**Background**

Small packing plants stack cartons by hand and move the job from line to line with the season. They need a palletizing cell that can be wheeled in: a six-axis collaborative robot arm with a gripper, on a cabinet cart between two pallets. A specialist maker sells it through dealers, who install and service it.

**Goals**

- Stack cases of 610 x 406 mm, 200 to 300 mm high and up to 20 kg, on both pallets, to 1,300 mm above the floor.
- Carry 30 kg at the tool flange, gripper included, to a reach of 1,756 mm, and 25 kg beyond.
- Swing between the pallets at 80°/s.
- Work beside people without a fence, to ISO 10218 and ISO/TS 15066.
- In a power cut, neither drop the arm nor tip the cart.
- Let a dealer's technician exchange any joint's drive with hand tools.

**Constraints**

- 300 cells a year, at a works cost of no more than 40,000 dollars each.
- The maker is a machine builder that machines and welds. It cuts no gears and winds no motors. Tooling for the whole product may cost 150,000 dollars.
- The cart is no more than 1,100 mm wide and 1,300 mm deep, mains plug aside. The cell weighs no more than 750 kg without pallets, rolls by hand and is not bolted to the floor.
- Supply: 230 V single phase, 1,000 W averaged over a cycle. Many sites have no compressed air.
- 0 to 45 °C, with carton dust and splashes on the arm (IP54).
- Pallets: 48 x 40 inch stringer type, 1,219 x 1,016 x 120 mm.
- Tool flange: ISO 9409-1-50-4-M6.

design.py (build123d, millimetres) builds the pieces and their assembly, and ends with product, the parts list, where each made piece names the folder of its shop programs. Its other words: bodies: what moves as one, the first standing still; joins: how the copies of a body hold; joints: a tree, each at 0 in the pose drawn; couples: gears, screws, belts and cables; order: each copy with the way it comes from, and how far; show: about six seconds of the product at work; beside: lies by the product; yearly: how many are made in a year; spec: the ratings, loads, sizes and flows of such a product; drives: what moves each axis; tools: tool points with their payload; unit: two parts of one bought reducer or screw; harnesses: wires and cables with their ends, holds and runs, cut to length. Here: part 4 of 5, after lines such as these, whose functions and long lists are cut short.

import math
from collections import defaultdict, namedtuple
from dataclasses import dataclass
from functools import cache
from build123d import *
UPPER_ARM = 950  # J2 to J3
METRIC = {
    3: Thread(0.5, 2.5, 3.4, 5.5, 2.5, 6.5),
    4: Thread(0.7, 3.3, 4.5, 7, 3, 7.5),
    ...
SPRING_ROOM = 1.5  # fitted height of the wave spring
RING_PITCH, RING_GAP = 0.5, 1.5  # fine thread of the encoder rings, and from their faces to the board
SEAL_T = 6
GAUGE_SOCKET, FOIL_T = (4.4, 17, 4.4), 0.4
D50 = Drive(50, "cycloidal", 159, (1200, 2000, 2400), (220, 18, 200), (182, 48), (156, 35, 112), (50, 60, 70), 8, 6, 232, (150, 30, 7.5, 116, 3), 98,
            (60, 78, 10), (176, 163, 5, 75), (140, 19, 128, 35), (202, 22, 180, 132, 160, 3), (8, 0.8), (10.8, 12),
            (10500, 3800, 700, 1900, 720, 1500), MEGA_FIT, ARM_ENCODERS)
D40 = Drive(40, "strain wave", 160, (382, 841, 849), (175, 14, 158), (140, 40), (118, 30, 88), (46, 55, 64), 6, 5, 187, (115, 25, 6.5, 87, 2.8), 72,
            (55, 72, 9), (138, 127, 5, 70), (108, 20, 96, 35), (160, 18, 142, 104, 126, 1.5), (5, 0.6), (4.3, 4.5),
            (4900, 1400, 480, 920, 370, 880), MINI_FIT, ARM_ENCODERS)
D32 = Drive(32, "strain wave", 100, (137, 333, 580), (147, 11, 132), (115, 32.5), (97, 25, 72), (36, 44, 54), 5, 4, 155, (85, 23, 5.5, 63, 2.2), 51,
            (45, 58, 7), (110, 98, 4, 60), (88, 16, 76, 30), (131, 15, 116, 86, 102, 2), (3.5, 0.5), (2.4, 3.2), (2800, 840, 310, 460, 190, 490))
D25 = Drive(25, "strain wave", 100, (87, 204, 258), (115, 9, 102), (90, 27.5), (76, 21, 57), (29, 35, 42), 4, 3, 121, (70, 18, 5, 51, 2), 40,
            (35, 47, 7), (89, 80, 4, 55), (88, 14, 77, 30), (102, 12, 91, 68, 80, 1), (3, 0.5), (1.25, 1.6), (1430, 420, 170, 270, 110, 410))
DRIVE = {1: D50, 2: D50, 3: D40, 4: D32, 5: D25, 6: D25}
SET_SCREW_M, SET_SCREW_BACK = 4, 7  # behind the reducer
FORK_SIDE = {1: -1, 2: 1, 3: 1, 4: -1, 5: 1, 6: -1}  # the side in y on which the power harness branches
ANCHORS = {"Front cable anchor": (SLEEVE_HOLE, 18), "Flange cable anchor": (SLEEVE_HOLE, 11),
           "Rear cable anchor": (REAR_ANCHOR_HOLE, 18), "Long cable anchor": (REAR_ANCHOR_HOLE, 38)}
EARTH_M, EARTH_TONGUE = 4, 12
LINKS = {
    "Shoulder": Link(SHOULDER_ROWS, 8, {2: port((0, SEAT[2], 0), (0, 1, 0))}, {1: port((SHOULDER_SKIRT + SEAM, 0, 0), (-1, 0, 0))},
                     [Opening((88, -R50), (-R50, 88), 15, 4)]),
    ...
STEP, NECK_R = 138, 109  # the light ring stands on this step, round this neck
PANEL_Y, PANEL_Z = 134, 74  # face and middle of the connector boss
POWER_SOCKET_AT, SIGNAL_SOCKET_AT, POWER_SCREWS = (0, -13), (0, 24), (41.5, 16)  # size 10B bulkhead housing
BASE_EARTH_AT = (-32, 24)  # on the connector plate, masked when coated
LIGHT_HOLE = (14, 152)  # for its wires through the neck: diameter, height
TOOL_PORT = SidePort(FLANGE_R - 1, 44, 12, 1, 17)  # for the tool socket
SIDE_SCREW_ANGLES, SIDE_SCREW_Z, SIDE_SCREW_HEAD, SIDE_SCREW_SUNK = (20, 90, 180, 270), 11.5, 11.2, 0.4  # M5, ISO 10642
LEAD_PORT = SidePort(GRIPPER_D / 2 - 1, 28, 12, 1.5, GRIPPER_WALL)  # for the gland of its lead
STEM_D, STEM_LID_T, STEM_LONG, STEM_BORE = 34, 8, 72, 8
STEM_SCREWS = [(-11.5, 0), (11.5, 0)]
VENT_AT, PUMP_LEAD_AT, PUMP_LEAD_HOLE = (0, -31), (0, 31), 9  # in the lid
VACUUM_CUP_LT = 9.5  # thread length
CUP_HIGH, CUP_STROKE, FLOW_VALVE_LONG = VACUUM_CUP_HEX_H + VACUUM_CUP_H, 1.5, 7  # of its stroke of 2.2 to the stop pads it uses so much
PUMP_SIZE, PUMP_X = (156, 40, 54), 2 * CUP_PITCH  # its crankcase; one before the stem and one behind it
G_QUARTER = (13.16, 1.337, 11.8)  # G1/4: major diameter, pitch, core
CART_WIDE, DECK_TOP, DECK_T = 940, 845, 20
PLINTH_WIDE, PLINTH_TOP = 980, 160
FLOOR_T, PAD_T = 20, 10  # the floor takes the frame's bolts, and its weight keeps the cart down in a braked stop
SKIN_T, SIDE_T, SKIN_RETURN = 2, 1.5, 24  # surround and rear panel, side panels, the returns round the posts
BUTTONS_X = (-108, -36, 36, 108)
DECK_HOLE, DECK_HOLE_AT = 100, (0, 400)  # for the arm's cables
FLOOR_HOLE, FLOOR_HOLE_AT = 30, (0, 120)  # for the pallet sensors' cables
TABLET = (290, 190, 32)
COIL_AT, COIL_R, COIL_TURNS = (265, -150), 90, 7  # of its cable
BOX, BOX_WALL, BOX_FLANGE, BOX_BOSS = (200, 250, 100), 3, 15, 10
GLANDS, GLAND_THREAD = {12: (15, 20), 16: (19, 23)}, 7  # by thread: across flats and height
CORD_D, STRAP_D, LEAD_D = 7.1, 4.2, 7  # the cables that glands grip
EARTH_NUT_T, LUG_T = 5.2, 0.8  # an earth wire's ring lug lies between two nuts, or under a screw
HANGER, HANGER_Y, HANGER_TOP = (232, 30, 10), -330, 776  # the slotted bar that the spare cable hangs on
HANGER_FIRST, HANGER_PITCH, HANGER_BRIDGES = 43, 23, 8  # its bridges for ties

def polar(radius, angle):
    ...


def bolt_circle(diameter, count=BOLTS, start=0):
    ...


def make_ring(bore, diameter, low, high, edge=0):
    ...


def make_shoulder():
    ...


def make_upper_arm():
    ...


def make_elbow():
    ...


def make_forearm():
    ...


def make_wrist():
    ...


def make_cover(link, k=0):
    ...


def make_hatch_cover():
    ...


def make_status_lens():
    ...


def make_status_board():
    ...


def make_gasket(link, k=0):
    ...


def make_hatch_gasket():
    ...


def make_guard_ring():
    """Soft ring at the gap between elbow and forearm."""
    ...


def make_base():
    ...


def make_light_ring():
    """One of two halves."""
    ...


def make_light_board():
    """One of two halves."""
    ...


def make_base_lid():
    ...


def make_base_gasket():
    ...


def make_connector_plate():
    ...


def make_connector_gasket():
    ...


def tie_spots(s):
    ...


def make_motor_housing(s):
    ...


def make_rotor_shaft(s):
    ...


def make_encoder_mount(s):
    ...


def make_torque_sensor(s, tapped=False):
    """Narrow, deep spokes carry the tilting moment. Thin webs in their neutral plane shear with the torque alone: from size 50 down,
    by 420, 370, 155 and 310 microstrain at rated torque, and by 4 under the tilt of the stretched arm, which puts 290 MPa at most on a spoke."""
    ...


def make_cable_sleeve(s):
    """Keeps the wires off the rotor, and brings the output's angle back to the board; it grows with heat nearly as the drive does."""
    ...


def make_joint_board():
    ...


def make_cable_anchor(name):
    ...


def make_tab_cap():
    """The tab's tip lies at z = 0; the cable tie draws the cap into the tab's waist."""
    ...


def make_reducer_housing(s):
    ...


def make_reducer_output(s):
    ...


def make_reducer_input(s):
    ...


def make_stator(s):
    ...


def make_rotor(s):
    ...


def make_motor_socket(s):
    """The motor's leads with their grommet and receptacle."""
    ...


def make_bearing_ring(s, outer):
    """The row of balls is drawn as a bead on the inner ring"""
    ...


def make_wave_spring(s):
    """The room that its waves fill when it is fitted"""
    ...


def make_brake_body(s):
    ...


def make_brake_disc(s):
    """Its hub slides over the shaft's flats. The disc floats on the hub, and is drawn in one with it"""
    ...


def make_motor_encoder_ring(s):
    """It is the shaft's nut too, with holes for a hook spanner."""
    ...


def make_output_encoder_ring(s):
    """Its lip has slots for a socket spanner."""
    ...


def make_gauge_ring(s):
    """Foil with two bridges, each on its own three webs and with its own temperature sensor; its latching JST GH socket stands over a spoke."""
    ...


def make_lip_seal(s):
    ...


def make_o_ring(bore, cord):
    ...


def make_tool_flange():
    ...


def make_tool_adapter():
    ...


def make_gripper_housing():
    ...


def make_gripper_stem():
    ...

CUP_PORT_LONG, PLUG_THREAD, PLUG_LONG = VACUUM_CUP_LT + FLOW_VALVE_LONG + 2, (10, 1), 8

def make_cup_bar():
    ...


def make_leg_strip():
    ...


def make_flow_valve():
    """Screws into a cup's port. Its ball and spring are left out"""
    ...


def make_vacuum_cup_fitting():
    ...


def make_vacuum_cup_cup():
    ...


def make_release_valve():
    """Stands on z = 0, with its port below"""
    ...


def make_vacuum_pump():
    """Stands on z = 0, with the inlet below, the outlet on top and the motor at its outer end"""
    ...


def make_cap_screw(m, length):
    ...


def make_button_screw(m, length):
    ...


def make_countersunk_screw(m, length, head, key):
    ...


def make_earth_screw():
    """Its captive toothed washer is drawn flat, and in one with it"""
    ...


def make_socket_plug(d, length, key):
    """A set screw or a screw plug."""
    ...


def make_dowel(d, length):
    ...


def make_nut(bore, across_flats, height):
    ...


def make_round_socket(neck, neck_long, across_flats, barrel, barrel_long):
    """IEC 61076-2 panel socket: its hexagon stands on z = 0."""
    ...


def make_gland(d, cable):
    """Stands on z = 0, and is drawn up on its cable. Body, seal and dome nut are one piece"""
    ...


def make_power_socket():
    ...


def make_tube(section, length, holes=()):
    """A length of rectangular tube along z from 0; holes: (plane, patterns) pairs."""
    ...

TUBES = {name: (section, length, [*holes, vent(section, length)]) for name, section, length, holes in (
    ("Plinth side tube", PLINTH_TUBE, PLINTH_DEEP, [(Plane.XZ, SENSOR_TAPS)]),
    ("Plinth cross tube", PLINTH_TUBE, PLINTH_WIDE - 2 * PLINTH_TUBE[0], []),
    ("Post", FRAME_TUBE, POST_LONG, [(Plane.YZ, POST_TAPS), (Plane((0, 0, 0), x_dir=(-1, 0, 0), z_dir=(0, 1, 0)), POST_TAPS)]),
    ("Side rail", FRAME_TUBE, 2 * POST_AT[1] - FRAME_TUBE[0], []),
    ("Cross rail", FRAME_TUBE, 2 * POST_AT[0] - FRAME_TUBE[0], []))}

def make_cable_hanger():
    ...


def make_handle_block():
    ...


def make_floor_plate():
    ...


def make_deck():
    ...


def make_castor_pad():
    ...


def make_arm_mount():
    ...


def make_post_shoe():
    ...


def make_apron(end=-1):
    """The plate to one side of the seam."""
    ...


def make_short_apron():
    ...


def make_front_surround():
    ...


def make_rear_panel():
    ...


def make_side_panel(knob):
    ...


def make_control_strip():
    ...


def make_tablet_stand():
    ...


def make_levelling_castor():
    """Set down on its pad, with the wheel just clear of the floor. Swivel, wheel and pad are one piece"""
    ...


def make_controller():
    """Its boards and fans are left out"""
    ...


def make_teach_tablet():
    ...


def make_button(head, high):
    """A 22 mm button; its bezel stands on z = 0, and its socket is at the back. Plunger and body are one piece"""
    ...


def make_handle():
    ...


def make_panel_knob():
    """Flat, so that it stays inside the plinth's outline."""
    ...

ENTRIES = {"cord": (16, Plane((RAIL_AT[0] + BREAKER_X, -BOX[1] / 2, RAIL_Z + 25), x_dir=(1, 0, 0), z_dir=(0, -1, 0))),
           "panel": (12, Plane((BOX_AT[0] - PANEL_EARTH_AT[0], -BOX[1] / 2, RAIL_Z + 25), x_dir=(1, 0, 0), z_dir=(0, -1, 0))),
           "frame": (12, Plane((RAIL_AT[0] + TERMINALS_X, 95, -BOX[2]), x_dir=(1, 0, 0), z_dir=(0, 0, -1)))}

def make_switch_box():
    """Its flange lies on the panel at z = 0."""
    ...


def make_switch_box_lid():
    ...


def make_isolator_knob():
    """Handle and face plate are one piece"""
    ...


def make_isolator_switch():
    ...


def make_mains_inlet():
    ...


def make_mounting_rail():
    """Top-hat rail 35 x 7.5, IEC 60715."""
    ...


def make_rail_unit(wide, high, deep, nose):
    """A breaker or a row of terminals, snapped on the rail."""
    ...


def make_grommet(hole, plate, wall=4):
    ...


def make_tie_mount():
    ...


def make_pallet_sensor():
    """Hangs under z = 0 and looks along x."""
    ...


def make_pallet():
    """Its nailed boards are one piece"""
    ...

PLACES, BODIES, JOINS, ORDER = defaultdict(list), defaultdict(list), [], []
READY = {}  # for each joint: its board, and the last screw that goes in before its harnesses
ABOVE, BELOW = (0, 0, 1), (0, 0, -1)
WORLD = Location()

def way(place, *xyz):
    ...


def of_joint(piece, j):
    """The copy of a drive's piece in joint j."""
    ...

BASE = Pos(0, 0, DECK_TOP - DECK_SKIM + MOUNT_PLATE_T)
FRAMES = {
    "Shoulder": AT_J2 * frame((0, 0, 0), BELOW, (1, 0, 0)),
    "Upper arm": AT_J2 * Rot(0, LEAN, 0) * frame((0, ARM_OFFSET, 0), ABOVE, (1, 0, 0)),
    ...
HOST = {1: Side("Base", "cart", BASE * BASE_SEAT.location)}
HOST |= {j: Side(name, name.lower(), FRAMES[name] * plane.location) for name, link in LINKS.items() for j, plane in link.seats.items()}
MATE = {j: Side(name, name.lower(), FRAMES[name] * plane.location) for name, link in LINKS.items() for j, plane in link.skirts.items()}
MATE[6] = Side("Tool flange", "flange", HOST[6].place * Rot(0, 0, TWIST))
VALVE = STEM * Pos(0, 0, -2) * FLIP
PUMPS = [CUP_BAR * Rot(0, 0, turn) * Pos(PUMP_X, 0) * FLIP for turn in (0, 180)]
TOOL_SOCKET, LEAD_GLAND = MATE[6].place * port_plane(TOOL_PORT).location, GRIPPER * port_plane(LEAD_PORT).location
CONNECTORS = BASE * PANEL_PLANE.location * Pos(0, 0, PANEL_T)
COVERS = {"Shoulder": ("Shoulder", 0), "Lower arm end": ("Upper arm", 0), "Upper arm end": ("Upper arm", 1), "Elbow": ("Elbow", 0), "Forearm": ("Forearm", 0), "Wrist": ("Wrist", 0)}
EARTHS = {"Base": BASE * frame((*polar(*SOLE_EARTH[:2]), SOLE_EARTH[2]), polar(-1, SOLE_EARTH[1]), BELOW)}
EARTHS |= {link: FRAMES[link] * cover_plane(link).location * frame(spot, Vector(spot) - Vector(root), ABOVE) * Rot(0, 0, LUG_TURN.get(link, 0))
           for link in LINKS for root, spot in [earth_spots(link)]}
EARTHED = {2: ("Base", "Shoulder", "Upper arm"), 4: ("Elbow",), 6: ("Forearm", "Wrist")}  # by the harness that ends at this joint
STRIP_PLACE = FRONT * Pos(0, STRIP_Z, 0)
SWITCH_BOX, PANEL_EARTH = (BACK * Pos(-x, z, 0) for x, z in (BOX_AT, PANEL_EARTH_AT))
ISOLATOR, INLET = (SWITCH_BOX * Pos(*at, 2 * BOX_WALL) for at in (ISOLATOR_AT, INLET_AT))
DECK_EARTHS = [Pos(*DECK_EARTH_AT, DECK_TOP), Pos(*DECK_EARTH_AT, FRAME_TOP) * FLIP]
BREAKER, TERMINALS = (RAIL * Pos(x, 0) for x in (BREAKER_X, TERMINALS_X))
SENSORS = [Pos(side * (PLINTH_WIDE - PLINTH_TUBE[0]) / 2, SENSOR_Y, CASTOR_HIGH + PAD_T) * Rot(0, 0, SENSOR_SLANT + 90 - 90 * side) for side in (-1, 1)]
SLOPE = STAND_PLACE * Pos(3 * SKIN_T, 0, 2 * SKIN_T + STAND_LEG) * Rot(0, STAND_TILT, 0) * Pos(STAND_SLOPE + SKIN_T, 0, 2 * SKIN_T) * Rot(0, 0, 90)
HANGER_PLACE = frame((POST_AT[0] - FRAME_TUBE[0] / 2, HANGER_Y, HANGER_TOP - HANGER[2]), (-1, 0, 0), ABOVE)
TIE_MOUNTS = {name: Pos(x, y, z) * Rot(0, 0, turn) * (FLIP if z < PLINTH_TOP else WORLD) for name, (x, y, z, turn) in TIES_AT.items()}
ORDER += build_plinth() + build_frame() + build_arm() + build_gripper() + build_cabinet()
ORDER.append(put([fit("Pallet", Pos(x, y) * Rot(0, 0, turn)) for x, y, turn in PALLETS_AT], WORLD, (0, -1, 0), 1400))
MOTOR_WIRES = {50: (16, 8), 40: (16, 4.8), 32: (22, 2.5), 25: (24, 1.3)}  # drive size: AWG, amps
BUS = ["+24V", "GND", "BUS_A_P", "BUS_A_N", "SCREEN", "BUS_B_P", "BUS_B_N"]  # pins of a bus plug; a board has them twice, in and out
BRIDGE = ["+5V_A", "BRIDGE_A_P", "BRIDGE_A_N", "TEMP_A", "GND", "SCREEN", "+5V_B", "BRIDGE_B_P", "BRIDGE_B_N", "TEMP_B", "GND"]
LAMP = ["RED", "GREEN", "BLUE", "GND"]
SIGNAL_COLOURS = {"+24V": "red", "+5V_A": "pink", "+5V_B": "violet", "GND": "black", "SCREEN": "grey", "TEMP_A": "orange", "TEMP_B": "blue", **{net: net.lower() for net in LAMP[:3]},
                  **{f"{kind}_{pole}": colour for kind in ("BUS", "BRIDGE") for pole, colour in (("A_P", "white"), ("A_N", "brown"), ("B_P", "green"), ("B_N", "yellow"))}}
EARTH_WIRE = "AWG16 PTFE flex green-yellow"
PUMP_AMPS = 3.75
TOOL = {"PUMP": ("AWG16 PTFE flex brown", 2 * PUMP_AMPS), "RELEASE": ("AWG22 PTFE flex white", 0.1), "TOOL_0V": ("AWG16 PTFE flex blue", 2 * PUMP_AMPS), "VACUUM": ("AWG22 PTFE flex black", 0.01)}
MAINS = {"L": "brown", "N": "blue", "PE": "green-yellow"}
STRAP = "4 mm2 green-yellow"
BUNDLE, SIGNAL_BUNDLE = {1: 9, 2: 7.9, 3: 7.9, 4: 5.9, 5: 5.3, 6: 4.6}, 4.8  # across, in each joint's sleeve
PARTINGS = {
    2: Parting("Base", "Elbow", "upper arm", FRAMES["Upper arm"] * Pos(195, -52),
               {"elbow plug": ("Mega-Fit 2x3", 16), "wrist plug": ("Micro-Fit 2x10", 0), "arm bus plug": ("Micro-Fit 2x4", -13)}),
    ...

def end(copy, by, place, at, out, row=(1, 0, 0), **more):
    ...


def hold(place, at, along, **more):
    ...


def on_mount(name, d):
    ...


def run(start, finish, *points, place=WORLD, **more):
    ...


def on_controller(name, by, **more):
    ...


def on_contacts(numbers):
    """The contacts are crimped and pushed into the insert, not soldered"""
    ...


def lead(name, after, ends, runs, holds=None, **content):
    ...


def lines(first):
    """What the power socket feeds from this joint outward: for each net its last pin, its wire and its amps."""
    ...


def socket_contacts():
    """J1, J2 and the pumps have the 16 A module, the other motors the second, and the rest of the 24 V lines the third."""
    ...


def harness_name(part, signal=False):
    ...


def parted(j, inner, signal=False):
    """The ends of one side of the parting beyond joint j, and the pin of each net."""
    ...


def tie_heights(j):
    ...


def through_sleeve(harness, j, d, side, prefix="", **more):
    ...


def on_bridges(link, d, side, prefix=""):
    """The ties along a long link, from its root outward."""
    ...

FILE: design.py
def through_links(harness, first, ends, onward, sizes, side, prefix=""):
    """A harness begins with the ties beyond its first plugs and ends with the tie before its last. Gives the last of the former."""
    last_tie = None
    if first > 1:
        ties = dict(on_bridges(MATE[first - 1].link, sizes[0], side, prefix)[1:])
        names = list(ties)
        harness["holds"] |= ties
        harness["runs"] += [run(a, b, cover="braid") for a, b in [*((name, names[0]) for name in ends), *zip(names, names[1:])]]
        last_tie = names[-1]
    if first < 5:
        name, tie = on_bridges(MATE[first + 1].link, sizes[1], side, prefix)[0]
        harness["holds"][name] = tie
        harness["runs"] += [run(a, b, cover="braid") for a, b in [(f"{prefix}front {first + 1}", name), *((name, plug) for plug in onward)]]
    return last_tie


def splice(body, place, at, along):
    return hold(place, at, along, by="splice", body=body)


def power_joint(j, harness):
    """Adds what belongs to one joint. The earth wire has a splice at each fork; J3 and J4 share one in the elbow's corner."""
    s, (link, body, host), side, fork = DRIVE[j], HOST[j], FORK_SIDE[j], f"fork {3 if j == 4 else j}"
    deck, brake = s.mount_back, 3.9 - s.brake[0] / 2
    harness["ends"] |= {f"motor {j}": end(of_joint("Motor socket", j), s.socket.plug, host, (0, s.lead_r, s.motor_mouth), BELOW),
                        f"brake {j}": end(of_joint("Brake body", j), "JST XH 2", host, (0, brake, deck), BELOW)}
    if j == 3:
        harness["ends"][fork] = splice(body, FRAMES[link], (22, -8, -9), (1, 0, 0))
    elif j != 4:
        harness["ends"][fork] = splice(body, host, (-4, side * (s.sleeve_r + 10), tie_heights(j)[0] - 16), (0, -side, 0))
    through_sleeve(harness, j, BUNDLE[j], side)
    harness["runs"] += [run(fork, f"rear {j}"), run(fork, f"motor {j}", (0, s.lead_r - 4, deck - 22), place=host), run(fork, f"brake {j}", (0, brake + 6, deck - 20), place=host)]
    harness["wires"].append(["PE", f"{fork}.1", f"motor {j}.4", f"AWG{MOTOR_WIRES[s.size][0]} PTFE flex green-yellow"])


def power_harness(last):
    """For two joints: loose, fine-stranded wires that twist in each sleeve between two ties, and branch behind each drive"""
    first, (onward, beyond), arm = last - 1, parted(last, inner=True), FRAMES["Upper arm"]
    if first == 1:
        ends, pins = {"power": on_contacts(socket_contacts().values())}, {net: f"power.{k}" for net, k in socket_contacts().items()}
    else:
        ends, pins = parted(first - 1, inner=False)
    wires = [[net, pins[net], beyond.get(net, pin), *wire] for net, (pin, *wire) in lines(first).items()]
    harness = lead(harness_name(PARTINGS[last].inner), READY[last][1], ends | onward, [], wires=wires)
    power_joint(first, harness)
    power_joint(last, harness)
    tie = through_links(harness, first, ends, onward, [BUNDLE.get(j, 0) + 1 for j in (first - 1, last)], 1)
    if first == 1:  # a loop on the lid lets the connector plate come a hand's length off
        harness["holds"]["foot"] = hold(BASE, (-14, 90, 42), (-0.6, -0.48, -0.64))
        harness["runs"] += [run("power", "foot"), run("foot", "fork 1", (-48, 50, 22), (-70, 0, 16), (-60, -50, 14), (-26, -70, 14), place=BASE, cover="ties"),
                            run("front 1", "fork 2", (80, -24, 12), place=FRAMES["Shoulder"])]
    elif first == 3:
        harness["runs"].append(run(tie, "front 3", (UPPER_ARM - 50, -15, 6), place=arm, cover="braid"))
    else:
        harness["runs"] += [run(tie, "fork 5", (70, -42, 0), place=FRAMES["Forearm"], cover="braid"), run("front 5", "fork 6"),
                            run("front 6", "flange plug", (-14, -10, 48), (-10, -30, 46), place=MATE[6].place)]
    splices = {link: f"fork {min(first + k, last)}" for k, link in enumerate(EARTHED[last])}
    trunk = [pins["PE"], *(f"{fork}.1" for fork in dict.fromkeys(splices.values())), beyond.get("PE")]
    wires += [["PE", a, b, EARTH_WIRE] for a, b in zip(trunk, trunk[1:]) if b]
    for link, fork in splices.items():
        lug = f"{link.lower()} earth"
        harness["ends"][lug] = end(f"{link}-1", f"ring M{EARTH_M}", EARTHS[link], (0, 0, 0), (1, 0, 0), ABOVE)
        harness["runs"].append(run("front 2" if link == "Upper arm" else fork, lug))
        wires.append(["PE", f"{fork}.1", f"{lug}.1", EARTH_WIRE])
    return harness


def signal_wires(start, finish, nets, offset=0):
    """Between the same pins of two plugs; each P and N are twisted together."""
    return [[net, f"{start}.{pin + offset}", f"{finish}.{pin}", f"AWG{26 if feed else 28} PTFE flex {'twisted pair ' * (net[-2:] in ('_P', '_N'))}{SIGNAL_COLOURS[net]}", 0.3 if feed else 0.02]
            for pin, net in enumerate(nets, 1) for feed in [nets is BUS and pin <= 2]]


def signal_joint(j, bus, harness):
    """Adds what belongs to one joint; bus: the end that its board is fed from."""
    s, host, mate, (rear, front), fork = DRIVE[j], HOST[j].place, MATE[j].place, tie_heights(j), f"signal fork {3 if j == 4 else j}"
    harness["ends"] |= {f"gauge {j}": end(of_joint("Strain gauge ring", j), f"JST GH {len(BRIDGE)}", mate, (s.gauge_x, 0, s.sensor_top + GAUGE_SOCKET[2]), ABOVE, (0, 1, 0)),
                        f"bus {j}": {"board": READY[j][0], "ref": "J1"}, f"bridge {j}": {"board": READY[j][0], "ref": "J2"}}
    through_sleeve(harness, j, SIGNAL_BUNDLE, -FORK_SIDE[j], "signal ", cover="braid")
    if j == 3:
        harness["holds"][fork] = hold(FRAMES["Elbow"], (20, 0, 14), ABOVE)
    elif j != 4:
        harness["holds"][fork] = hold(host, (s.sleeve_r - 1, 0, rear - 16), (1, 0, 0))
    harness["runs"] += [run(fork, f"signal rear {j}", cover="braid"),
                        run(f"signal front {j}", f"gauge {j}", (s.gauge_x / 2, 0, front + (14 if j < 6 else 7)), place=mate), run(fork, f"bus {j}"), run(fork, f"bridge {j}")]
    harness["wires"] += signal_wires(bus, f"bus {j}", BUS, len(BUS) * (j % 2 == 0)) + signal_wires(f"bridge {j}", f"gauge {j}", BRIDGE)


def signal_harness(last):
    """Buses and torque bridges of two joints; the second board hangs on the first"""
    first, onward = last - 1, parted(last, inner=True, signal=True)[0]
    ends = parted(first - 1, inner=False, signal=True)[0] if first > 1 else {"bus 0": end("Signal socket-1", "solder", CONNECTORS, (*SIGNAL_SOCKET_AT, -10), BELOW, pitch=1.8)}
    harness = lead(harness_name(PARTINGS[last].inner, signal=True), READY[last][1], ends | onward, [], wires=[])
    signal_joint(first, *ends, harness)
    signal_joint(last, f"bus {first}", harness)
    for plug in onward:
        harness["wires"] += signal_wires(f"bus {last}", plug, BUS, len(BUS))
    tie = through_links(harness, first, ends, onward, [SIGNAL_BUNDLE - 1.2] * 2, -1, "signal ")
    if first == 1:
        harness["ends"] |= {"lamp out": {"board": READY[2][0], "ref": "J3"}, "lamp": {"board": "Status board-1", "ref": "J1"}}
        harness["wires"] += signal_wires("lamp out", "lamp", LAMP)
        harness["runs"] += [run("bus 0", "signal fork 1", (34, 100, 80), (36, 90, 40), (10, 60, 14), (-14, 22, 14), place=BASE, cover="braid"),
                            run("signal front 1", "signal fork 2", (70, -34, 18), place=FRAMES["Shoulder"], cover="braid"), run("signal fork 2", "lamp out"), run("signal fork 2", "lamp")]
    elif first == 3:
        harness["runs"].append(run(tie, "signal front 3", (UPPER_ARM - 50, -15, -4), place=FRAMES["Upper arm"], cover="braid"))
    else:
        harness["runs"] += [run(tie, "signal fork 5", (70, -42, 10), place=FRAMES["Forearm"], cover="braid"), run("signal front 5", "signal fork 6", cover="braid")]
    return harness


def tool_lead():
    """Soldered to the socket on the bench; with it the flange comes a hand's breadth off before it is unplugged"""
    ends, pins = parted(6, inner=False)
    ends["tool"] = end("Tool socket-1", "solder", TOOL_SOCKET, (0, 0, -10), BELOW, (0, 1, 0), pitch=2.4)
    return lead("Tool lead", "Tool socket-1", ends, [run("flange plug beyond", "tool", (26, 12, 46), (0, 18, 46), place=MATE[6].place)],
                wires=[[net, pins[net], *line] for net, line in lines(7).items()])


def gripper_lead():
    """From the flange's socket through the gland; the pumps share their supply, and pumps and valve their return, at two splices"""
    x, y = PUMP_LEAD_AT
    ends = {"tool plug": end("Tool socket-1", "M12 power 4", TOOL_SOCKET, (0, 0, 12), ABOVE, exit=way(TOOL_SOCKET, 0, 1, 0), fitted_in_place=True),
            "sheath": hold(LEAD_GLAND, (0, 0, -GLAND_THREAD - 3), BELOW, by="strip", body="flange"),
            "valve": end("Release valve-1", "lead", VALVE, (-9, 0, 16), (1, 0, 0), (0, 1, 0), pitch=1.2),
            "splices": hold(VALVE, (20, 12, 14), (0, 1, 0), by="splice", body="flange"),
            **{f"pump {k}": end(f"Vacuum pump-{k}", "JST VH 2", pump, (-PUMP_SIZE[0] / 6, 0, PUMP_SIZE[2]), ABOVE, (0, 1, 0), fitted_in_place=True) for k, pump in enumerate(PUMPS, 1)}}
    holds = {"lead gland": hold(LEAD_GLAND, (0, 0, 10), BELOW, by="Lead gland-1"), "pump fork": hold(VALVE, (x, y, -24), BELOW)}
    wires = [[net, f"sheath.{pin}", finish, *TOOL[net]] for pin, (net, finish) in enumerate(zip(TOOL, ("splices.1", "valve.1", "splices.2", "valve.3")), 1)]
    wires += [[net, f"splices.{pin}", f"pump {k}.{pin}", f"AWG20 PTFE flex {colour}", PUMP_AMPS] for k in (1, 2) for pin, net, colour in ((1, "PUMP", "brown"), (2, "TOOL_0V", "blue"))]
    cores = [[net, str(pin), str(pin), wire.split()[-1], amps] for pin, (net, (wire, amps)) in enumerate(TOOL.items(), 1)]
    return lead("Gripper lead", "Vacuum pump-2", ends,
                [run("tool plug", "lead gland", (22, 62, 45), (46, 28, 58), place=TOOL_SOCKET), run("lead gland", "sheath"), run("sheath", "splices"), run("sheath", "valve"),
                 run("splices", "pump fork", (6, 30, 15), (x, y, 4), place=VALVE), *(run("pump fork", f"pump {k}", cover="sleeve") for k in (1, 2))], holds,
                wires=wires + [["TOOL_0V", "splices.2", "valve.2", "AWG22 PTFE flex blue", 0.1]],
                cables=[{"kind": "4x1.0 cable", "d": LEAD_D, "from": "tool plug", "to": "sheath", "cores": cores}])


LAST_MOUNT = f"Tie mount-{len(TIE_MOUNTS)}"
LOOP_HALF, LOOP_LOW = 90, 330  # spare cable hangs beside the controller: half width and bottom of a loop


def bridge(k):
    return HANGER_PLACE.position.X - HANGER_FIRST - k * HANGER_PITCH


def hung(x, d):
    return hold(WORLD, (x, HANGER_Y, HANGER_TOP + d / 2), (0, -1, 0), tie="Cable hanger-1")


def robot_cable(name, socket, by, kind, d, amps, hole_x, loops):
    """From the base through the deck, in loops over the hanger, to the controller."""
    ties, top, low = [f"{name} loop {k}" for k in range(len(loops))], HANGER_TOP - LOOP_HALF, LOOP_LOW + LOOP_HALF
    near, far, hole = HANGER_Y - LOOP_HALF, HANGER_Y + LOOP_HALF, DECK_HOLE_AT[1]
    runs = [run(f"{name} base", ties[0], (hole_x, hole - 60, socket["at"][2] - 10), (hole_x, hole, DECK_TOP - 10), (hole_x + 20, hole - 70, top - 10),
                (loops[0] - 60, 0, top - 30), (loops[0], far + 40, top + 10))]
    runs += [run(a, b, (x0, near, top), (x0, near, low), ((x0 + x1) / 2, HANGER_Y, LOOP_LOW), (x1, far, low), (x1, far, top)) for a, b, x0, x1 in zip(ties, ties[1:], loops, loops[1:])]
    runs.append(run(ties[-1], f"{name} plug", (loops[-1], near, top)))
    return lead(f"Robot {name} cable", LAST_MOUNT, {f"{name} base": socket, f"{name} plug": on_controller(name, by, exit=list(ABOVE))}, runs,
                {tie: hung(x, d) for tie, x in zip(ties, loops)}, cables=[{"kind": kind, "d": d, "from": f"{name} base", "to": f"{name} plug", "amps": amps}])


def sensor_cable(k, name):
    side, (x, y) = 2 * k - 1, FLOOR_HOLE_AT
    ends = {name: end(f"Pallet sensor-{k + 1}", "lead", SENSORS[k], (-10, 0, -6), (-1, 0, 0), (0, 1, 0)), f"{name} plug": on_controller(name, "M12 4")}
    runs = [run(name, f"{name} tie"), run(f"{name} tie", f"{name} plug", (x + side * 40, y, PLINTH_TOP - 45), (x + side * 4, y, PLINTH_TOP - 5), (x + 40, y - 50, PLINTH_TOP + 30),
                                          (160, -90 + 10 * side, PLINTH_TOP + 8), (250, -170, PLINTH_TOP + 30 + 25 * k))]
    cores = [[net, str(core), pin, colour, 0.03] for core, (net, pin, colour) in enumerate((("+24V", "1", "brown"), ("0V", "3", "blue"), ("PALLET", "4", "black")), 1)]
    return lead(f"{name.capitalize()} cable", LAST_MOUNT, ends, runs, {f"{name} tie": on_mount(name, 4)},
                cables=[{"kind": "3x0.25 cable", "d": 4, "from": name, "to": f"{name} plug", "cores": cores}])


def button_harness():
    names, behind = ["start", "hold", "reset", "stop"], -72
    ends = {name: end("Emergency stop button-1" if name == "stop" else f"Push button-{k + 1}", f"JST XH {4 if name == 'stop' else 2}", STRIP_PLACE, (x, 0, SKIN_T - 38), BELOW)
            for k, (name, x) in enumerate(zip(names, BUTTONS_X))}
    holds = {f"{name} fork": hold(STRIP_PLACE, (x + 25, -15, behind), (1, 0, 0)) for name, x in zip(names[1:], BUTTONS_X[1:])} | {"button tie": hung(bridge(7), 6)}
    trunk = ["start", *holds]
    runs = [run(a, b) for a, b in zip(trunk, trunk[1:-1])] + [run(name, f"{name} fork") for name in names[1:]]
    runs += [run(*trunk[-2:], cover="braid"), run("button tie", "button plug", (bridge(7), HANGER_Y + 35, HANGER_TOP - 40), cover="braid")]
    pins = [(name, pin) for name in names for pin in range(1, 5 if name == "stop" else 3)]
    return lead("Button harness", "@control strip", ends | {"button plug": on_controller("buttons", "M12 12", exit=list(ABOVE))}, runs, holds,
                wires=[[f"{name.upper()}_{pin}", f"{name}.{pin}", f"button plug.{k}", f"AWG24 {'orange' if name == 'stop' else 'blue'}", 0.02] for k, (name, pin) in enumerate(pins, 1)])


def in_gland(name, copy):
    return hold(SWITCH_BOX * ENTRIES[name][1].location, (0, 0, 10), ABOVE, by=copy)


def mains_wiring():
    """Only the sheathed cord and two earth straps leave the switch box"""
    up, down = (0, 1, 0), (0, -1, 0)

    def poles(a, b, suffix=""):
        return [[net + suffix, f"{a}.{pin}", f"{b}.{pin}", f"1.5 mm2 {MAINS[net]}", 5] for pin, net in enumerate("LN", 1)]

    def terminal(x, side):
        return end("Terminal block-1", "ferrule", TERMINALS, (x, 30 * side[1], 25), side)

    feed = {"inlet": end("Mains inlet-1", "spade 6.3", INLET, (0, 0, -22), BELOW, pitch=10), "earth in": terminal(-4, down),
            "isolator in": end("Isolator switch-1", "ferrule", ISOLATOR, (0, -27, -40), down, pitch=14)}
    cord = {"breaker out": end("Circuit breaker-1", "ferrule", BREAKER, (0, -42, 25), down, pitch=18), "earth out": terminal(-12, down),
            "cord sheath": hold(SWITCH_BOX * ENTRIES["cord"][1].location, (0, 0, -20), BELOW, by="strip"), "mains plug": on_controller("mains", "C19")}
    cores = [[net if net == "PE" else net + "2", str(pin), str(pin), colour, 5 * (net != "PE")] for pin, (net, colour) in enumerate(MAINS.items(), 1)]
    return [
        lead("Mains feed", "@back", feed, [run("inlet", "isolator in"), run("inlet", "earth in", (30, -100, -50), (-5, -95, -45), place=SWITCH_BOX)],
             wires=poles("inlet", "isolator in") + [["PE", "inlet.3", "earth in.1", f"1.5 mm2 {MAINS['PE']}"]]),
        lead("Breaker feed", "@back", {"isolator out": end("Isolator switch-1", "ferrule", ISOLATOR, (0, 27, -40), up, pitch=14),
                                       "breaker in": end("Circuit breaker-1", "ferrule", BREAKER, (0, 42, 25), up, pitch=18)},
             [run("isolator out", "breaker in", (35, 108, -30), (-30, 108, -40), place=SWITCH_BOX)], wires=poles("isolator out", "breaker in", "1")),
        lead("Controller cord", "@back", cord,
             [run("breaker out", "cord sheath"), run("earth out", "cord sheath"), run("cord sheath", "cord gland"), run("cord gland", "cord rear tie", (302, 460, 230)),
              run("cord rear tie", "cord front tie"), run("cord front tie", "mains plug", (310, -140, 240), (285, -215, 345))],
             {"cord gland": in_gland("cord", "Cord gland-1"), **{f"{name} tie": on_mount(name, CORD_D) for name in ("cord rear", "cord front")}},
             wires=poles("breaker out", "cord sheath", "2") + [["PE", "earth out.1", "cord sheath.3", f"1.5 mm2 {MAINS['PE']}"]],
             cables=[{"kind": "3x1.5 cable", "d": CORD_D, "from": "cord sheath", "to": "mains plug", "cores": cores}]),
        lead("Panel earth", "@back", {"panel terminal": terminal(12, down), "panel stud": end("Earth nut-1", "ring M6", PANEL_EARTH, (0, 0, -SKIN_T - EARTH_NUT_T), up, BELOW)},
             [run("panel terminal", "panel gland"), run("panel gland", "panel stud")], {"panel gland": in_gland("panel", "Earth gland-1")},
             wires=[["PE", "panel terminal.1", "panel stud.1", STRAP]]),
        lead("Frame earth", "@back", {"frame terminal": terminal(4, up), "under deck": end("Deck-1", "ring M6", DECK_EARTHS[1], (0, 0, 0), (1, 0, 0), ABOVE)},
             [run("frame terminal", "frame gland"), run("frame gland", "under deck", (240, 340, 740), (160, 275, 805))], {"frame gland": in_gland("frame", "Earth gland-2")},
             wires=[["PE", "frame terminal.1", "under deck.1", STRAP]]),
        lead("Arm earth", LAST_MOUNT, {"on deck": end("Deck-1", "ring M6", DECK_EARTHS[0], (0, 0, 0), down, ABOVE),
                                       "base earth": end("Connector plate-1", "ring M4", CONNECTORS, (*BASE_EARTH_AT, 0), (-1, 0, 0), ABOVE)},
             [run("on deck", "base earth", (92, 200, DECK_TOP + 25), (88, 160, DECK_TOP + 95))], wires=[["PE", "on deck.1", "base earth.1", STRAP]]),
    ]


def tablet_cable():
    """Its free length lies coiled behind the stand, and lets the tablet be carried out of the arm's reach"""
    (x, y), d = COIL_AT, 7
    coil = [(x + dx, y + dy, DECK_TOP + d / 2 + (d + 1) * (COIL_TURNS - k / 6)) for k in range(6 * COIL_TURNS + 1) for dx, dy in [polar(COIL_R, 60 * k)]]
    ends = {"tablet": end("Teach tablet-1", "lead", SLOPE, (125, TABLET[1] - 40, 0), BELOW), "tablet plug": on_controller("tablet", "M12 12", exit=list(ABOVE))}
    return lead("Tablet cable", "Teach tablet-1", ends,
                [run("tablet", "tablet tie", *coil), run("tablet tie", "tablet plug", (120, 380, DECK_TOP + 25), (32, 420, DECK_TOP - 10), (20, 330, 640), (60, -200, 620), (150, -390, 600))],
                {"tablet tie": on_mount("tablet", d)}, cables=[{"kind": "pendant cable", "d": d, "from": "tablet", "to": "tablet plug", "amps": 1}])


HARNESSES = [
    *map(power_harness, PARTINGS), *map(signal_harness, PARTINGS), tool_lead(),
    lead("Light lead", "Light board-1", {"light": {"board": "Light board-1", "ref": "J1"}, "light contacts": on_contacts((35, 36))},
         [run("light", "light contacts", (0, NECK_R - 4, LIGHT_HOLE[1] + 2), (0, NECK_R - 13, STEP), (45, NECK_R - 19, PANEL_Z + 35), (45, NECK_R - 19, PANEL_Z), place=BASE)],
         wires=[["LIGHT", "light contacts.35", "light.1", "AWG26 PTFE yellow", 0.06], ["GND", "light contacts.36", "light.2", "AWG26 PTFE blue", 0.06]]),
    lead("Light jumper", "Light board-2", {"light out": {"board": "Light board-1", "ref": "J2"}, "light in": {"board": "Light board-2", "ref": "J1"}}, [run("light out", "light in")],
         wires=[["LIGHT", "light out.1", "light in.1", "AWG26 PTFE yellow", 0.03], ["GND", "light out.2", "light in.2", "AWG26 PTFE blue", 0.03]]),
    gripper_lead(),
    robot_cable("power", end("Power socket-1", "heavy-duty 37", CONNECTORS, (*POWER_SOCKET_AT, 28), ABOVE, amps=16), "heavy-duty 37", "grey robot connection cable", 15, 8, 10, [bridge(k) for k in (0, 1, 2)]),
    robot_cable("signal", end("Signal socket-1", "M12 8", CONNECTORS, (*SIGNAL_SOCKET_AT, 14), ABOVE), "M12 8", "grey screened bus cable", 8, 0.3, -20, [bridge(k) for k in (3, 4, 5)]),
    tablet_cable(), sensor_cable(0, "left sensor"), sensor_cable(1, "right sensor"), button_harness(), *mains_wiring(),
]


# ================================================================ Assembly
def copies(name, piece):
    return [place * piece for place in PLACES[name]]


if __name__ == "__main__":
    assembly = Compound(children=[
        *copies("Base", make_base()),  # Base
        *copies("Shoulder", make_shoulder()),  # Shoulder
        *copies("Upper arm", make_upper_arm()),  # Upper arm
        *copies("Elbow", make_elbow()),  # Elbow
        *copies("Forearm", make_forearm()),  # Forearm
        *copies("Wrist", make_wrist()),  # Wrist
        *copies("Shoulder cover", make_cover("Shoulder")),  # Shoulder cover
        *copies("Shoulder gasket", make_gasket("Shoulder")),  # Shoulder gasket
        *copies("Lower arm end cover", make_cover("Upper arm")),  # Lower arm end cover
        *copies("Lower arm end gasket", make_gasket("Upper arm")),  # Lower arm end gasket
        *copies("Upper arm end cover", make_cover("Upper arm", 1)),  # Upper arm end cover
        *copies("Upper arm end gasket", make_gasket("Upper arm", 1)),  # Upper arm end gasket
        *copies("Elbow cover", make_cover("Elbow")),  # Elbow cover
        *copies("Elbow gasket", make_gasket("Elbow")),  # Elbow gasket
        *copies("Forearm cover", make_cover("Forearm")),  # Forearm cover
        *copies("Forearm gasket", make_gasket("Forearm")),  # Forearm gasket
        *copies("Wrist cover", make_cover("Wrist")),  # Wrist cover
        *copies("Wrist gasket", make_gasket("Wrist")),  # Wrist gasket
        *copies("Hatch cover", make_hatch_cover()),  # Hatch cover
        *copies("Hatch gasket", make_hatch_gasket()),  # Hatch gasket
        *copies("Status lens", make_status_lens()),  # Status lens
        *copies("Guard ring", make_guard_ring()),  # Guard ring
        *copies("Light ring", make_light_ring()),  # Light ring
        *copies("Light board", make_light_board()),  # Light board
        *copies("Joint board", make_joint_board()),  # Joint board
        *copies("Wrist joint board", make_joint_board()),  # Wrist joint board
        *copies("Status board", make_status_board()),  # Status board
        *copies("Base lid", make_base_lid()),  # Base lid
        *copies("Base gasket", make_base_gasket()),  # Base gasket
        *copies("Connector plate", make_connector_plate()),  # Connector plate
        *copies("Connector gasket", make_connector_gasket()),  # Connector gasket
        *copies("Front cable anchor", make_cable_anchor("Front cable anchor")),  # Front cable anchor
        *copies("Flange cable anchor", make_cable_anchor("Flange cable anchor")),  # Flange cable anchor
        *copies("Rear cable anchor", make_cable_anchor("Rear cable anchor")),  # Rear cable anchor
        *copies("Long cable anchor", make_cable_anchor("Long cable anchor")),  # Long cable anchor
        *copies("Motor housing 50", make_motor_housing(D50)),  # Motor housing 50
        *copies("Rotor shaft 50", make_rotor_shaft(D50)),  # Rotor shaft 50
        *copies("Encoder mount 50", make_encoder_mount(D50)),  # Encoder mount 50
        *copies("Torque sensor 50", make_torque_sensor(D50)),  # Torque sensor 50
        *copies("Cable sleeve 50", make_cable_sleeve(D50)),  # Cable sleeve 50
        *copies("Reducer housing 50", make_reducer_housing(D50)),  # Reducer housing 50
        *copies("Reducer output 50", make_reducer_output(D50)),  # Reducer output 50
        *copies("Reducer input 50", make_reducer_input(D50)),  # Reducer input 50
        *copies("Stator 50", make_stator(D50)),  # Stator 50
        *copies("Rotor 50", make_rotor(D50)),  # Rotor 50
        *copies("Motor socket 50", make_motor_socket(D50)),  # Motor socket 50
        *copies("Bearing inner ring 50", make_bearing_ring(D50, outer=False)),  # Bearing inner ring 50
        *copies("Bearing outer ring 50", make_bearing_ring(D50, outer=True)),  # Bearing outer ring 50

        *copies("Wave spring 50", make_wave_spring(D50)),  # Wave spring 50
        *copies("Brake body 50", make_brake_body(D50)),  # Brake body 50
        *copies("Brake disc 50", make_brake_disc(D50)),  # Brake disc 50
        *copies("Motor encoder ring 50", make_motor_encoder_ring(D50)),  # Motor encoder ring 50
        *copies("Output encoder ring 50", make_output_encoder_ring(D50)),  # Output encoder ring 50
        *copies("Strain gauge ring 50", make_gauge_ring(D50)),  # Strain gauge ring 50
        *copies("Lip seal 50", make_lip_seal(D50)),  # Lip seal 50
        *copies("Motor O-ring 50", make_o_ring(D50.stator[0] - 2.5, 1.5)),  # Motor O-ring 50
        *copies("Motor housing 40", make_motor_housing(D40)),  # Motor housing 40
        *copies("Rotor shaft 40", make_rotor_shaft(D40)),  # Rotor shaft 40
        *copies("Encoder mount 40", make_encoder_mount(D40)),  # Encoder mount 40
        *copies("Torque sensor 40", make_torque_sensor(D40)),  # Torque sensor 40
        *copies("Cable sleeve 40", make_cable_sleeve(D40)),  # Cable sleeve 40
        *copies("Reducer housing 40", make_reducer_housing(D40)),  # Reducer housing 40
        *copies("Reducer output 40", make_reducer_output(D40)),  # Reducer output 40
        *copies("Reducer input 40", make_reducer_input(D40)),  # Reducer input 40
        *copies("Stator 40", make_stator(D40)),  # Stator 40
        *copies("Rotor 40", make_rotor(D40)),  # Rotor 40
        *copies("Motor socket 40", make_motor_socket(D40)),  # Motor socket 40
        *copies("Bearing inner ring 40", make_bearing_ring(D40, outer=False)),  # Bearing inner ring 40
        *copies("Bearing outer ring 40", make_bearing_ring(D40, outer=True)),  # Bearing outer ring 40
        *copies("Wave spring 40", make_wave_spring(D40)),  # Wave spring 40
        *copies("Brake body 40", make_brake_body(D40)),  # Brake body 40
        *copies("Brake disc 40", make_brake_disc(D40)),  # Brake disc 40
        *copies("Motor encoder ring 40", make_motor_encoder_ring(D40)),  # Motor encoder ring 40
        *copies("Output encoder ring 40", make_output_encoder_ring(D40)),  # Output encoder ring 40
        *copies("Strain gauge ring 40", make_gauge_ring(D40)),  # Strain gauge ring 40
        *copies("Lip seal 40", make_lip_seal(D40)),  # Lip seal 40
        *copies("Motor O-ring 40", make_o_ring(D40.stator[0] - 2.5, 1.5)),  # Motor O-ring 40
        *copies("Motor housing 32", make_motor_housing(D32)),  # Motor housing 32
        *copies("Rotor shaft 32", make_rotor_shaft(D32)),  # Rotor shaft 32
        *copies("Encoder mount 32", make_encoder_mount(D32)),  # Encoder mount 32
        *copies("Torque sensor 32", make_torque_sensor(D32)),  # Torque sensor 32
        *copies("Cable sleeve 32", make_cable_sleeve(D32)),  # Cable sleeve 32
        *copies("Reducer housing 32", make_reducer_housing(D32)),  # Reducer housing 32
        *copies("Reducer output 32", make_reducer_output(D32)),  # Reducer output 32
        *copies("Reducer input 32", make_reducer_input(D32)),  # Reducer input 32
        *copies("Stator 32", make_stator(D32)),  # Stator 32
        *copies("Rotor 32", make_rotor(D32)),  # Rotor 32
        *copies("Motor socket 32", make_motor_socket(D32)),  # Motor socket 32
        *copies("Bearing inner ring 32", make_bearing_ring(D32, outer=False)),  # Bearing inner ring 32
        *copies("Bearing outer ring 32", make_bearing_ring(D32, outer=True)),  # Bearing outer ring 32
        *copies("Wave spring 32", make_wave_spring(D32)),  # Wave spring 32
        *copies("Brake body 32", make_brake_body(D32)),  # Brake body 32
        *copies("Brake disc 32", make_brake_disc(D32)),  # Brake disc 32
        *copies("Motor encoder ring 32", make_motor_encoder_ring(D32)),  # Motor encoder ring 32
        *copies("Output encoder ring 32", make_output_encoder_ring(D32)),  # Output encoder ring 32
        *copies("Strain gauge ring 32", make_gauge_ring(D32)),  # Strain gauge ring 32
        *copies("Lip seal 32", make_lip_seal(D32)),  # Lip seal 32
        *copies("Motor O-ring 32", make_o_ring(D32.stator[0] - 2.5, 1.5)),  # Motor O-ring 32
        *copies("Motor housing 25", make_motor_housing(D25)),  # Motor housing 25
        *copies("Rotor shaft 25", make_rotor_shaft(D25)),  # Rotor shaft 25
        *copies("Encoder mount 25", make_encoder_mount(D25)),  # Encoder mount 25
        *copies("Torque sensor 25", make_torque_sensor(D25)),  # Torque sensor 25
        *copies("Cable sleeve 25", make_cable_sleeve(D25)),  # Cable sleeve 25
        *copies("Reducer housing 25", make_reducer_housing(D25)),  # Reducer housing 25
        *copies("Reducer output 25", make_reducer_output(D25)),  # Reducer output 25
        *copies("Reducer input 25", make_reducer_input(D25)),  # Reducer input 25
        *copies("Stator 25", make_stator(D25)),  # Stator 25
        *copies("Rotor 25", make_rotor(D25)),  # Rotor 25
        *copies("Motor socket 25", make_motor_socket(D25)),  # Motor socket 25
        *copies("Bearing inner ring 25", make_bearing_ring(D25, outer=False)),  # Bearing inner ring 25
        *copies("Bearing outer ring 25", make_bearing_ring(D25, outer=True)),  # Bearing outer ring 25
        *copies("Wave spring 25", make_wave_spring(D25)),  # Wave spring 25
        *copies("Brake body 25", make_brake_body(D25)),  # Brake body 25
        *copies("Brake disc 25", make_brake_disc(D25)),  # Brake disc 25
        *copies("Motor encoder ring 25", make_motor_encoder_ring(D25)),  # Motor encoder ring 25
        *copies("Output encoder ring 25", make_output_encoder_ring(D25)),  # Output encoder ring 25
        *copies("Strain gauge ring 25", make_gauge_ring(D25)),  # Strain gauge ring 25
        *copies("Lip seal 25", make_lip_seal(D25)),  # Lip seal 25
        *copies("Motor O-ring 25", make_o_ring(D25.stator[0] - 2.5, 1.5)),  # Motor O-ring 25
        *copies("Flange torque sensor", make_torque_sensor(D25, tapped=True)),  # Flange torque sensor
        *copies("Tool flange", make_tool_flange()),  # Tool flange
        *copies("Tool adapter", make_tool_adapter()),  # Tool adapter
        *copies("Gripper housing", make_gripper_housing()),  # Gripper housing
        *copies("Gripper stem", make_gripper_stem()),  # Gripper stem
        *copies("Cup bar", make_cup_bar()),  # Cup bar
        *copies("Floor plate", make_floor_plate()),  # Floor plate
        *copies("Plinth side tube", make_tube(*TUBES["Plinth side tube"])),  # Plinth side tube
        *copies("Plinth cross tube", make_tube(*TUBES["Plinth cross tube"])),  # Plinth cross tube
        *copies("Castor pad", make_castor_pad()),  # Castor pad
        *copies("Apron", make_apron()),  # Apron
        *copies("Short apron", make_short_apron()),  # Short apron
        *copies("Deck", make_deck()),  # Deck
        *copies("Post", make_tube(*TUBES["Post"])),  # Post
        *copies("Side rail", make_tube(*TUBES["Side rail"])),  # Side rail
        *copies("Cross rail", make_tube(*TUBES["Cross rail"])),  # Cross rail
        *copies("Cable hanger", make_cable_hanger()),  # Cable hanger
        *copies("Handle block", make_handle_block()),  # Handle block
        *copies("Post shoe", make_post_shoe()),  # Post shoe
        *copies("Front surround", make_front_surround()),  # Front surround
        *copies("Left panel", make_side_panel(False)),  # Left panel
        *copies("Right panel", make_side_panel(True)),  # Right panel
        *copies("Control strip", make_control_strip()),  # Control strip
        *copies("Rear panel", make_rear_panel()),  # Rear panel
        *copies("Arm mount", make_arm_mount()),  # Arm mount
        *copies("Tablet stand", make_tablet_stand()),  # Tablet stand
        *copies("Tab cap", make_tab_cap()),  # Tab cap
        *copies("Power socket", make_power_socket()),  # Power socket
        *copies("Signal socket", make_round_socket(16, 10, 19, 12, 14)),  # Signal socket
        *copies("Socket nut", make_nut(16, 19, 3)),  # Socket nut
        *copies("Tool socket", make_round_socket(TOOL_PORT.d, 10, 15, 12, 12)),  # Tool socket
        *copies("Vacuum pump", make_vacuum_pump()),  # Vacuum pump
        *copies("Release valve", make_release_valve()),  # Release valve
        *copies("Lead grommet", make_grommet(PUMP_LEAD_HOLE, STEM_LID_T + 2, 2)),  # Lead grommet
        *copies("Lead gland", make_gland(LEAD_PORT.d, LEAD_D)),  # Lead gland
        *copies("Leg strip", make_leg_strip()),  # Leg strip
        *copies("Flow valve", make_flow_valve()),  # Flow valve
        *copies("Cup fitting", make_vacuum_cup_fitting()),  # Cup fitting
        *copies("Suction cup", make_vacuum_cup_cup()),  # Suction cup
        *copies("Screw plug", make_socket_plug(PLUG_THREAD[0], PLUG_LONG, 5)),  # Screw plug
        *copies("Levelling castor", make_levelling_castor()),  # Levelling castor
        *copies("Controller", make_controller()),  # Controller
        *copies("Teach tablet", make_teach_tablet()),  # Teach tablet
        *copies("Push button", make_button(22, 10)),  # Push button
        *copies("Emergency stop button", make_button(30, 26)),  # Emergency stop button
        *copies("Button nut", make_nut(22, 27, 4)),  # Button nut
        *copies("Handle", make_handle()),  # Handle
        *copies("Panel knob", make_panel_knob()),  # Panel knob
        *copies("Switch box", make_switch_box()),  # Switch box
        *copies("Switch box lid", make_switch_box_lid()),  # Switch box lid
        *copies("Cord gland", make_gland(16, CORD_D)),  # Cord gland
        *copies("Earth gland", make_gland(12, STRAP_D)),  # Earth gland
        *copies("Isolator knob", make_isolator_knob()),  # Isolator knob
        *copies("Isolator switch", make_isolator_switch()),  # Isolator switch
        *copies("Mains inlet", make_mains_inlet()),  # Mains inlet
        *copies("Mounting rail", make_mounting_rail()),  # Mounting rail
        *copies("Circuit breaker", make_rail_unit(36, 84, 50, 22)),  # Circuit breaker
        *copies("Terminal block", make_rail_unit(32, 60, 36, 10)),  # Terminal block
        *copies("Deck grommet", make_grommet(DECK_HOLE, DECK_T)),  # Deck grommet
        *copies("Floor grommet", make_grommet(FLOOR_HOLE, FLOOR_T)),  # Floor grommet
        *copies("Tie mount", make_tie_mount()),  # Tie mount
        *copies("Pallet sensor", make_pallet_sensor()),  # Pallet sensor
        *copies("Pallet", make_pallet()),  # Pallet
        *copies("Button screw M4x6", make_button_screw(4, 6)),  # Button screw M4x6
        *copies("Button screw M4x8", make_button_screw(4, 8)),  # Button screw M4x8
        *copies("Button screw M5x10", make_button_screw(5, 10)),  # Button screw M5x10
        *copies("Button screw M5x12", make_button_screw(5, 12)),  # Button screw M5x12
        *copies("Button screw M6x10", make_button_screw(6, 10)),  # Button screw M6x10
        *copies("Button screw M6x16", make_button_screw(6, 16)),  # Button screw M6x16
        *copies("Cap screw M3x8", make_cap_screw(3, 8)),  # Cap screw M3x8
        *copies("Cap screw M3x10", make_cap_screw(3, 10)),  # Cap screw M3x10
        *copies("Cap screw M4x8", make_cap_screw(4, 8)),  # Cap screw M4x8
        *copies("Cap screw M4x10", make_cap_screw(4, 10)),  # Cap screw M4x10
        *copies("Cap screw M4x12", make_cap_screw(4, 12)),  # Cap screw M4x12
        *copies("Cap screw M4x16", make_cap_screw(4, 16)),  # Cap screw M4x16
        *copies("Cap screw M4x20", make_cap_screw(4, 20)),  # Cap screw M4x20
        *copies("Cap screw M4x25", make_cap_screw(4, 25)),  # Cap screw M4x25
        *copies("Cap screw M4x30", make_cap_screw(4, 30)),  # Cap screw M4x30
        *copies("Cap screw M4x35", make_cap_screw(4, 35)),  # Cap screw M4x35
        *copies("Cap screw M4x55", make_cap_screw(4, 55)),  # Cap screw M4x55
        *copies("Cap screw M4x60", make_cap_screw(4, 60)),  # Cap screw M4x60
        *copies("Cap screw M5x20", make_cap_screw(5, 20)),  # Cap screw M5x20
        *copies("Cap screw M5x25", make_cap_screw(5, 25)),  # Cap screw M5x25
        *copies("Cap screw M5x70", make_cap_screw(5, 70)),  # Cap screw M5x70
        *copies("Cap screw M5x75", make_cap_screw(5, 75)),  # Cap screw M5x75
        *copies("Cap screw M6x16", make_cap_screw(6, 16)),  # Cap screw M6x16
        *copies("Cap screw M6x20", make_cap_screw(6, 20)),  # Cap screw M6x20
        *copies("Cap screw M6x25", make_cap_screw(6, 25)),  # Cap screw M6x25
        *copies("Cap screw M6x30", make_cap_screw(6, 30)),  # Cap screw M6x30
        *copies("Cap screw M8x16", make_cap_screw(8, 16)),  # Cap screw M8x16
        *copies("Cap screw M8x30", make_cap_screw(8, 30)),  # Cap screw M8x30
        *copies("Cap screw M8x35", make_cap_screw(8, 35)),  # Cap screw M8x35
        *copies("Cap screw M12x30", make_cap_screw(12, 30)),  # Cap screw M12x30
        *copies("Cap screw M16x65", make_cap_screw(16, 65)),  # Cap screw M16x65
        *copies("Countersunk screw M5x16", make_countersunk_screw(5, 16, SIDE_SCREW_HEAD, 3)),  # Countersunk screw M5x16
        *copies("Earth screw", make_earth_screw()),  # Earth screw
        *copies("Dowel 3x8", make_dowel(3, 8)),  # Dowel 3x8
        *copies("Dowel 4x10", make_dowel(4, 10)),  # Dowel 4x10
        *copies("Dowel 5x12", make_dowel(5, 12)),  # Dowel 5x12
        *copies("Dowel 6x12", make_dowel(6, 12)),  # Dowel 6x12
        *copies("Dowel 6x16", make_dowel(6, 16)),  # Dowel 6x16
        *copies("Dowel 10x40", make_dowel(10, 40)),  # Dowel 10x40
        *copies("Set screw M4x4", make_socket_plug(SET_SCREW_M, 4, 2)),  # Set screw M4x4
        *copies("Nut M5", make_nut(5, 8, 4.7)),  # Nut M5
        *copies("Earth nut", make_nut(6, 10, EARTH_NUT_T)),  # Earth nut
        *copies("Lock nut", make_nut(6, 10, 3)),  # Lock nut
        *copies("Washer M12", make_ring(13, 24, 0, 2.5)),  # Washer M12
        *copies("Washer M16", make_ring(17, 30, 0, 3)),  # Washer M16
        *copies("Port O-ring", make_o_ring(9, 1.5)),  # Port O-ring
    ])


# ================================================================ Product
def made(name, material, finish, **more):
    return {name: {"folder": name.lower().replace(" ", "_").replace("-", "_"), "material": material, "finish": finish, **more}}


def bought(name, what, material, finish, grams, **more):
    return {name: {"bought": what, "material": material, "finish": finish, "grams": grams, **more}}


def thread(male, d, pitch, spots, start, end):
    return [{"male": male, "d": d, "pitch": pitch, "from": [x, y, start], "to": [x, y, end]} for x, y in spots]


def encoder_ring(tracks, d):
    return (f"magnetic encoder ring for {tracks.chip}, absolute, {tracks.pairs} and {tracks.pairs - 1} pole pairs, master track {tracks.master:.2f} across, "
            f"nonius {'outside' if tracks.nonius > 0 else 'inside'}, M{d:g}x{RING_PITCH}")


def drive_pieces(s):
    n, m, grams = s.size, s.housing[2], s.grams
    reducer = f"{s.gear} reducer, hollow unit {n}, {s.ratio} to 1, {s.torque[0]} N m, bore {s.shaft[0]}, with crossed roller bearing for {s.torque[2]} N m"
    motor = f"frameless torque motor {s.stator[0]} x {s.stator[1]}, bore {s.rotor_bore}, {s.ratings[0]} N m, wound for 200 V, {MOTOR_WIRES[n][1]} A"
    bearing = "thin section bearing {} x {} x {}, radial".format(*s.bearing)
    brake = f"spring-applied hollow-shaft brake {s.ratings[1]} N m, 24 V, bore {s.bearing[0] - 1}, {s.brake[0]} x {s.brake[1]}"
    ring_grams = round((s.bearing[1] ** 2 - s.bearing[0] ** 2) * s.bearing[2] / 460)
    return {
        **made(f"Motor housing {n}", "aluminium 6061-T6", "aluminium"),
        **made(f"Rotor shaft {n}", "steel C45", "blackened steel"),
        **made(f"Encoder mount {n}", "aluminium 6061-T6", "aluminium"),
        **made(f"Torque sensor {n}", "alloy steel 42CrMo4", "steel"),
        **made(f"Cable sleeve {n}", "aluminium 6061-T6", "aluminium"),
        **bought(f"Reducer housing {n}", reducer, "alloy steel", "grey steel", grams[0], threads=thread(False, m, METRIC[m].pitch, tie_spots(s), s.back, s.back + 12)),
        **bought(f"Reducer output {n}", reducer, "bearing steel", "bright steel", grams[1],
                 threads=thread(False, s.m, METRIC[s.m].pitch, bolt_circle(s.output[2]), s.output[1], s.output[1] - 2 * s.m)),
        **bought(f"Reducer input {n}", reducer, "alloy steel", "bright steel", grams[2]),
        **bought(f"Stator {n}", motor, "laminated silicon steel and copper", "copper", grams[3]),
        **bought(f"Rotor {n}", motor, "steel ring with neodymium magnets", "nickel", grams[4]),
        **bought(f"Motor socket {n}", f"{s.socket.plug} receptacle with grommet, on the leads of stator {s.stator[0]}", "PA6", "black plastic", 6),
        **bought(f"Bearing inner ring {n}", bearing, "bearing steel", "ground steel", ring_grams),
        **bought(f"Bearing outer ring {n}", bearing, "bearing steel", "ground steel", ring_grams),
        **bought(f"Wave spring {n}", f"wave spring washer for a {s.bearing[1]} bearing, free height 3, fitted {SPRING_ROOM}", "spring steel", "blackened steel", 3),
        **bought(f"Brake body {n}", brake, "steel", "zinc steel", round(0.9 * grams[5])),
        **bought(f"Brake disc {n}", brake, "steel", "dark grey steel", round(0.1 * grams[5])),
        **bought(f"Motor encoder ring {n}", encoder_ring(s.encoders.motor, s.shaft_thread), "stainless steel", "black steel", 2 * n,
                 threads=thread(False, s.shaft_thread, RING_PITCH, [(0, 0)], s.hub_back, s.shaft_end)),
        **bought(f"Output encoder ring {n}", encoder_ring(s.encoders.output, s.sleeve_thread), "stainless steel", "black steel", round(0.8 * n),
                 threads=thread(False, s.sleeve_thread, RING_PITCH, [(0, 0)], s.sleeve_shoulder, s.sleeve_end)),
        **bought(f"Strain gauge ring {n}", f"two shear strain gauge full bridges 1 kilohm and two Pt1000 on a polyimide ring {s.sensor[4] - 2}, with JST GH socket", "polyimide", "#c8862a plastic", 3),
        **bought(f"Lip seal {n}", f"rotary shaft seal {s.flange[0]} x {s.seal} x {SEAL_T}, NBR", "rubber NBR", "black rubber", round(s.seal / 8)),
        f"Motor O-ring {n}": {"bought": f"ORING {s.stator[0] - 2.5}x1.5"},
    }


WHITE, CART_WHITE, BLUE, DARK = "#f1f0ec paint", "#eeeef0 paint", "#62aee8 paint", "#26272b paint"
BLACK = "#1c1c1f anodised"
STEEL, SHEET = "mild steel S235", "steel DC01"
SWITCH_BOX_NAME = "flush-mounting insulated enclosure {} x {} x {}, IP54, with brass inserts and threaded entries".format(*BOX)
PIECES = {
    **made("Base", "aluminium A356", DARK),
    **{k: v for name in LINKS for k, v in made(name, "aluminium A356", WHITE).items()},
    **{k: v for name in (*COVERS, "Hatch") for k, v in (made(f"{name} cover", "PC-ABS", "#f1f0ec plastic") | made(f"{name} gasket", "foam", "#b9b9b6 rubber")).items()},
    **made("Status lens", "resin", "#69716b plastic"),
    **made("Guard ring", "TPU", "#62b52c plastic"),
    **made("Light ring", "PC", "#62b52c plastic"),
    **made("Light board", "FR4", "white"),
    **made("Joint board", "FR4", "green"),
    **made("Wrist joint board", "FR4", "green"),
    **made("Status board", "FR4", "white"),
    **made("Base lid", "aluminium 5052-H32", "aluminium"),
    **made("Base gasket", "foam", "black rubber"),
    **made("Connector plate", "aluminium 5052-H32", DARK),
    **made("Connector gasket", "foam", "black rubber"),
    **{k: v for name in ANCHORS for k, v in made(name, "stainless steel 304", "stainless steel").items()},
    **drive_pieces(D50), **drive_pieces(D40), **drive_pieces(D32), **drive_pieces(D25),
    **made("Flange torque sensor", "alloy steel 42CrMo4", "steel"),
    **made("Tool flange", "aluminium 7075-T6", BLACK),
    **made("Tool adapter", "aluminium 6061-T6", BLACK),
    **made("Gripper housing", "aluminium 6061-T6", BLACK),
    **made("Gripper stem", "aluminium 6061-T6", BLACK),
    **made("Cup bar", "aluminium 6063-T6", BLACK),
    **{k: v for name in ("Floor plate", "Plinth side tube", "Plinth cross tube", "Castor pad", "Apron", "Short apron") for k, v in made(name, STEEL, BLUE).items()},
    **{k: v for name in ("Deck", "Post", "Side rail", "Cross rail", "Cable hanger", "Handle block", "Post shoe") for k, v in made(name, STEEL, CART_WHITE).items()},
    **{k: v for name in ("Front surround", "Left panel", "Right panel", "Control strip") for k, v in made(name, SHEET, CART_WHITE).items()},
    **made("Rear panel", SHEET, DARK),
    **made("Arm mount", STEEL, DARK),
    **made("Tablet stand", SHEET, DARK),
    **bought("Tab cap", "vinyl end cap for flat bar 10 x 1.5", "PVC", "black plastic", 0.2),
    **bought("Power socket", "heavy-duty bulkhead connector 10B, modular, with earth terminal: 8 contacts 400 V 16 A, 12 contacts 250 V 10 A, 17 contacts 160 V 10 A", "aluminium", "grey paint", 160),
    **bought("Signal socket", "M12 panel socket, 8 pins, 2 A, screened, M16x1.5 neck", "brass", "nickel", 18, threads=thread(True, 16, 1.5, [(0, 0)], 0, -10)),
    **bought("Socket nut", "panel nut M16x1.5", "brass", "nickel", 3, threads=thread(False, 16, 1.5, [(0, 0)], 0, 3)),
    **bought("Tool socket", "M12 power panel socket, 4 pins, 12 A, M12x1 neck", "brass", "nickel", 16, threads=thread(True, TOOL_PORT.d, TOOL_PORT.pitch, [(0, 0)], 0, -10)),
    **bought("Vacuum pump", "six-head diaphragm vacuum pump, brushless, 24 V 90 W, 90 l/min, 0.8 bar, with check valve and inlet filter, manifold mounted", "aluminium", BLACK, 1500,
             threads=thread(False, 5, 0.8, STEM_SCREWS, 0, 12)),
    **bought("Release valve", "vacuum release valve 24 V 2 W, normally closed, with vacuum switch, manifold mounted", "PA6-GF30", "black plastic", 45),
    **bought("Lead grommet", "rubber grommet 9 x 10", "rubber EPDM", "black rubber", 1),
    **{k: v for name, d, grips in (("Lead gland", 12, "3.5 to 7"), ("Earth gland", 12, "3 to 6"), ("Cord gland", 16, "4.5 to 10")) for k, v in bought(
        name, f"nylon cable gland M{d}x1.5 without locknut, for cable of {grips} mm", "PA6", "black plastic", d / 3, threads=thread(True, d, 1.5, [(0, 0)], 0, -GLAND_THREAD)).items()},
    **bought("Flow valve", "self-closing vacuum flow valve, screw-in, G1/4", "brass", "brass", 6, threads=thread(True, *G_QUARTER[:2], [(0, 0)], 0, -FLOW_VALVE_LONG)),
    **bought("Cup fitting", "vacuum suction cup 50 mm, flat, nitrile, G1/4 male, 66 N", "brass", "nickel", 22.7, threads=thread(True, *G_QUARTER[:2], [(0, 0)], 0, VACUUM_CUP_LT)),
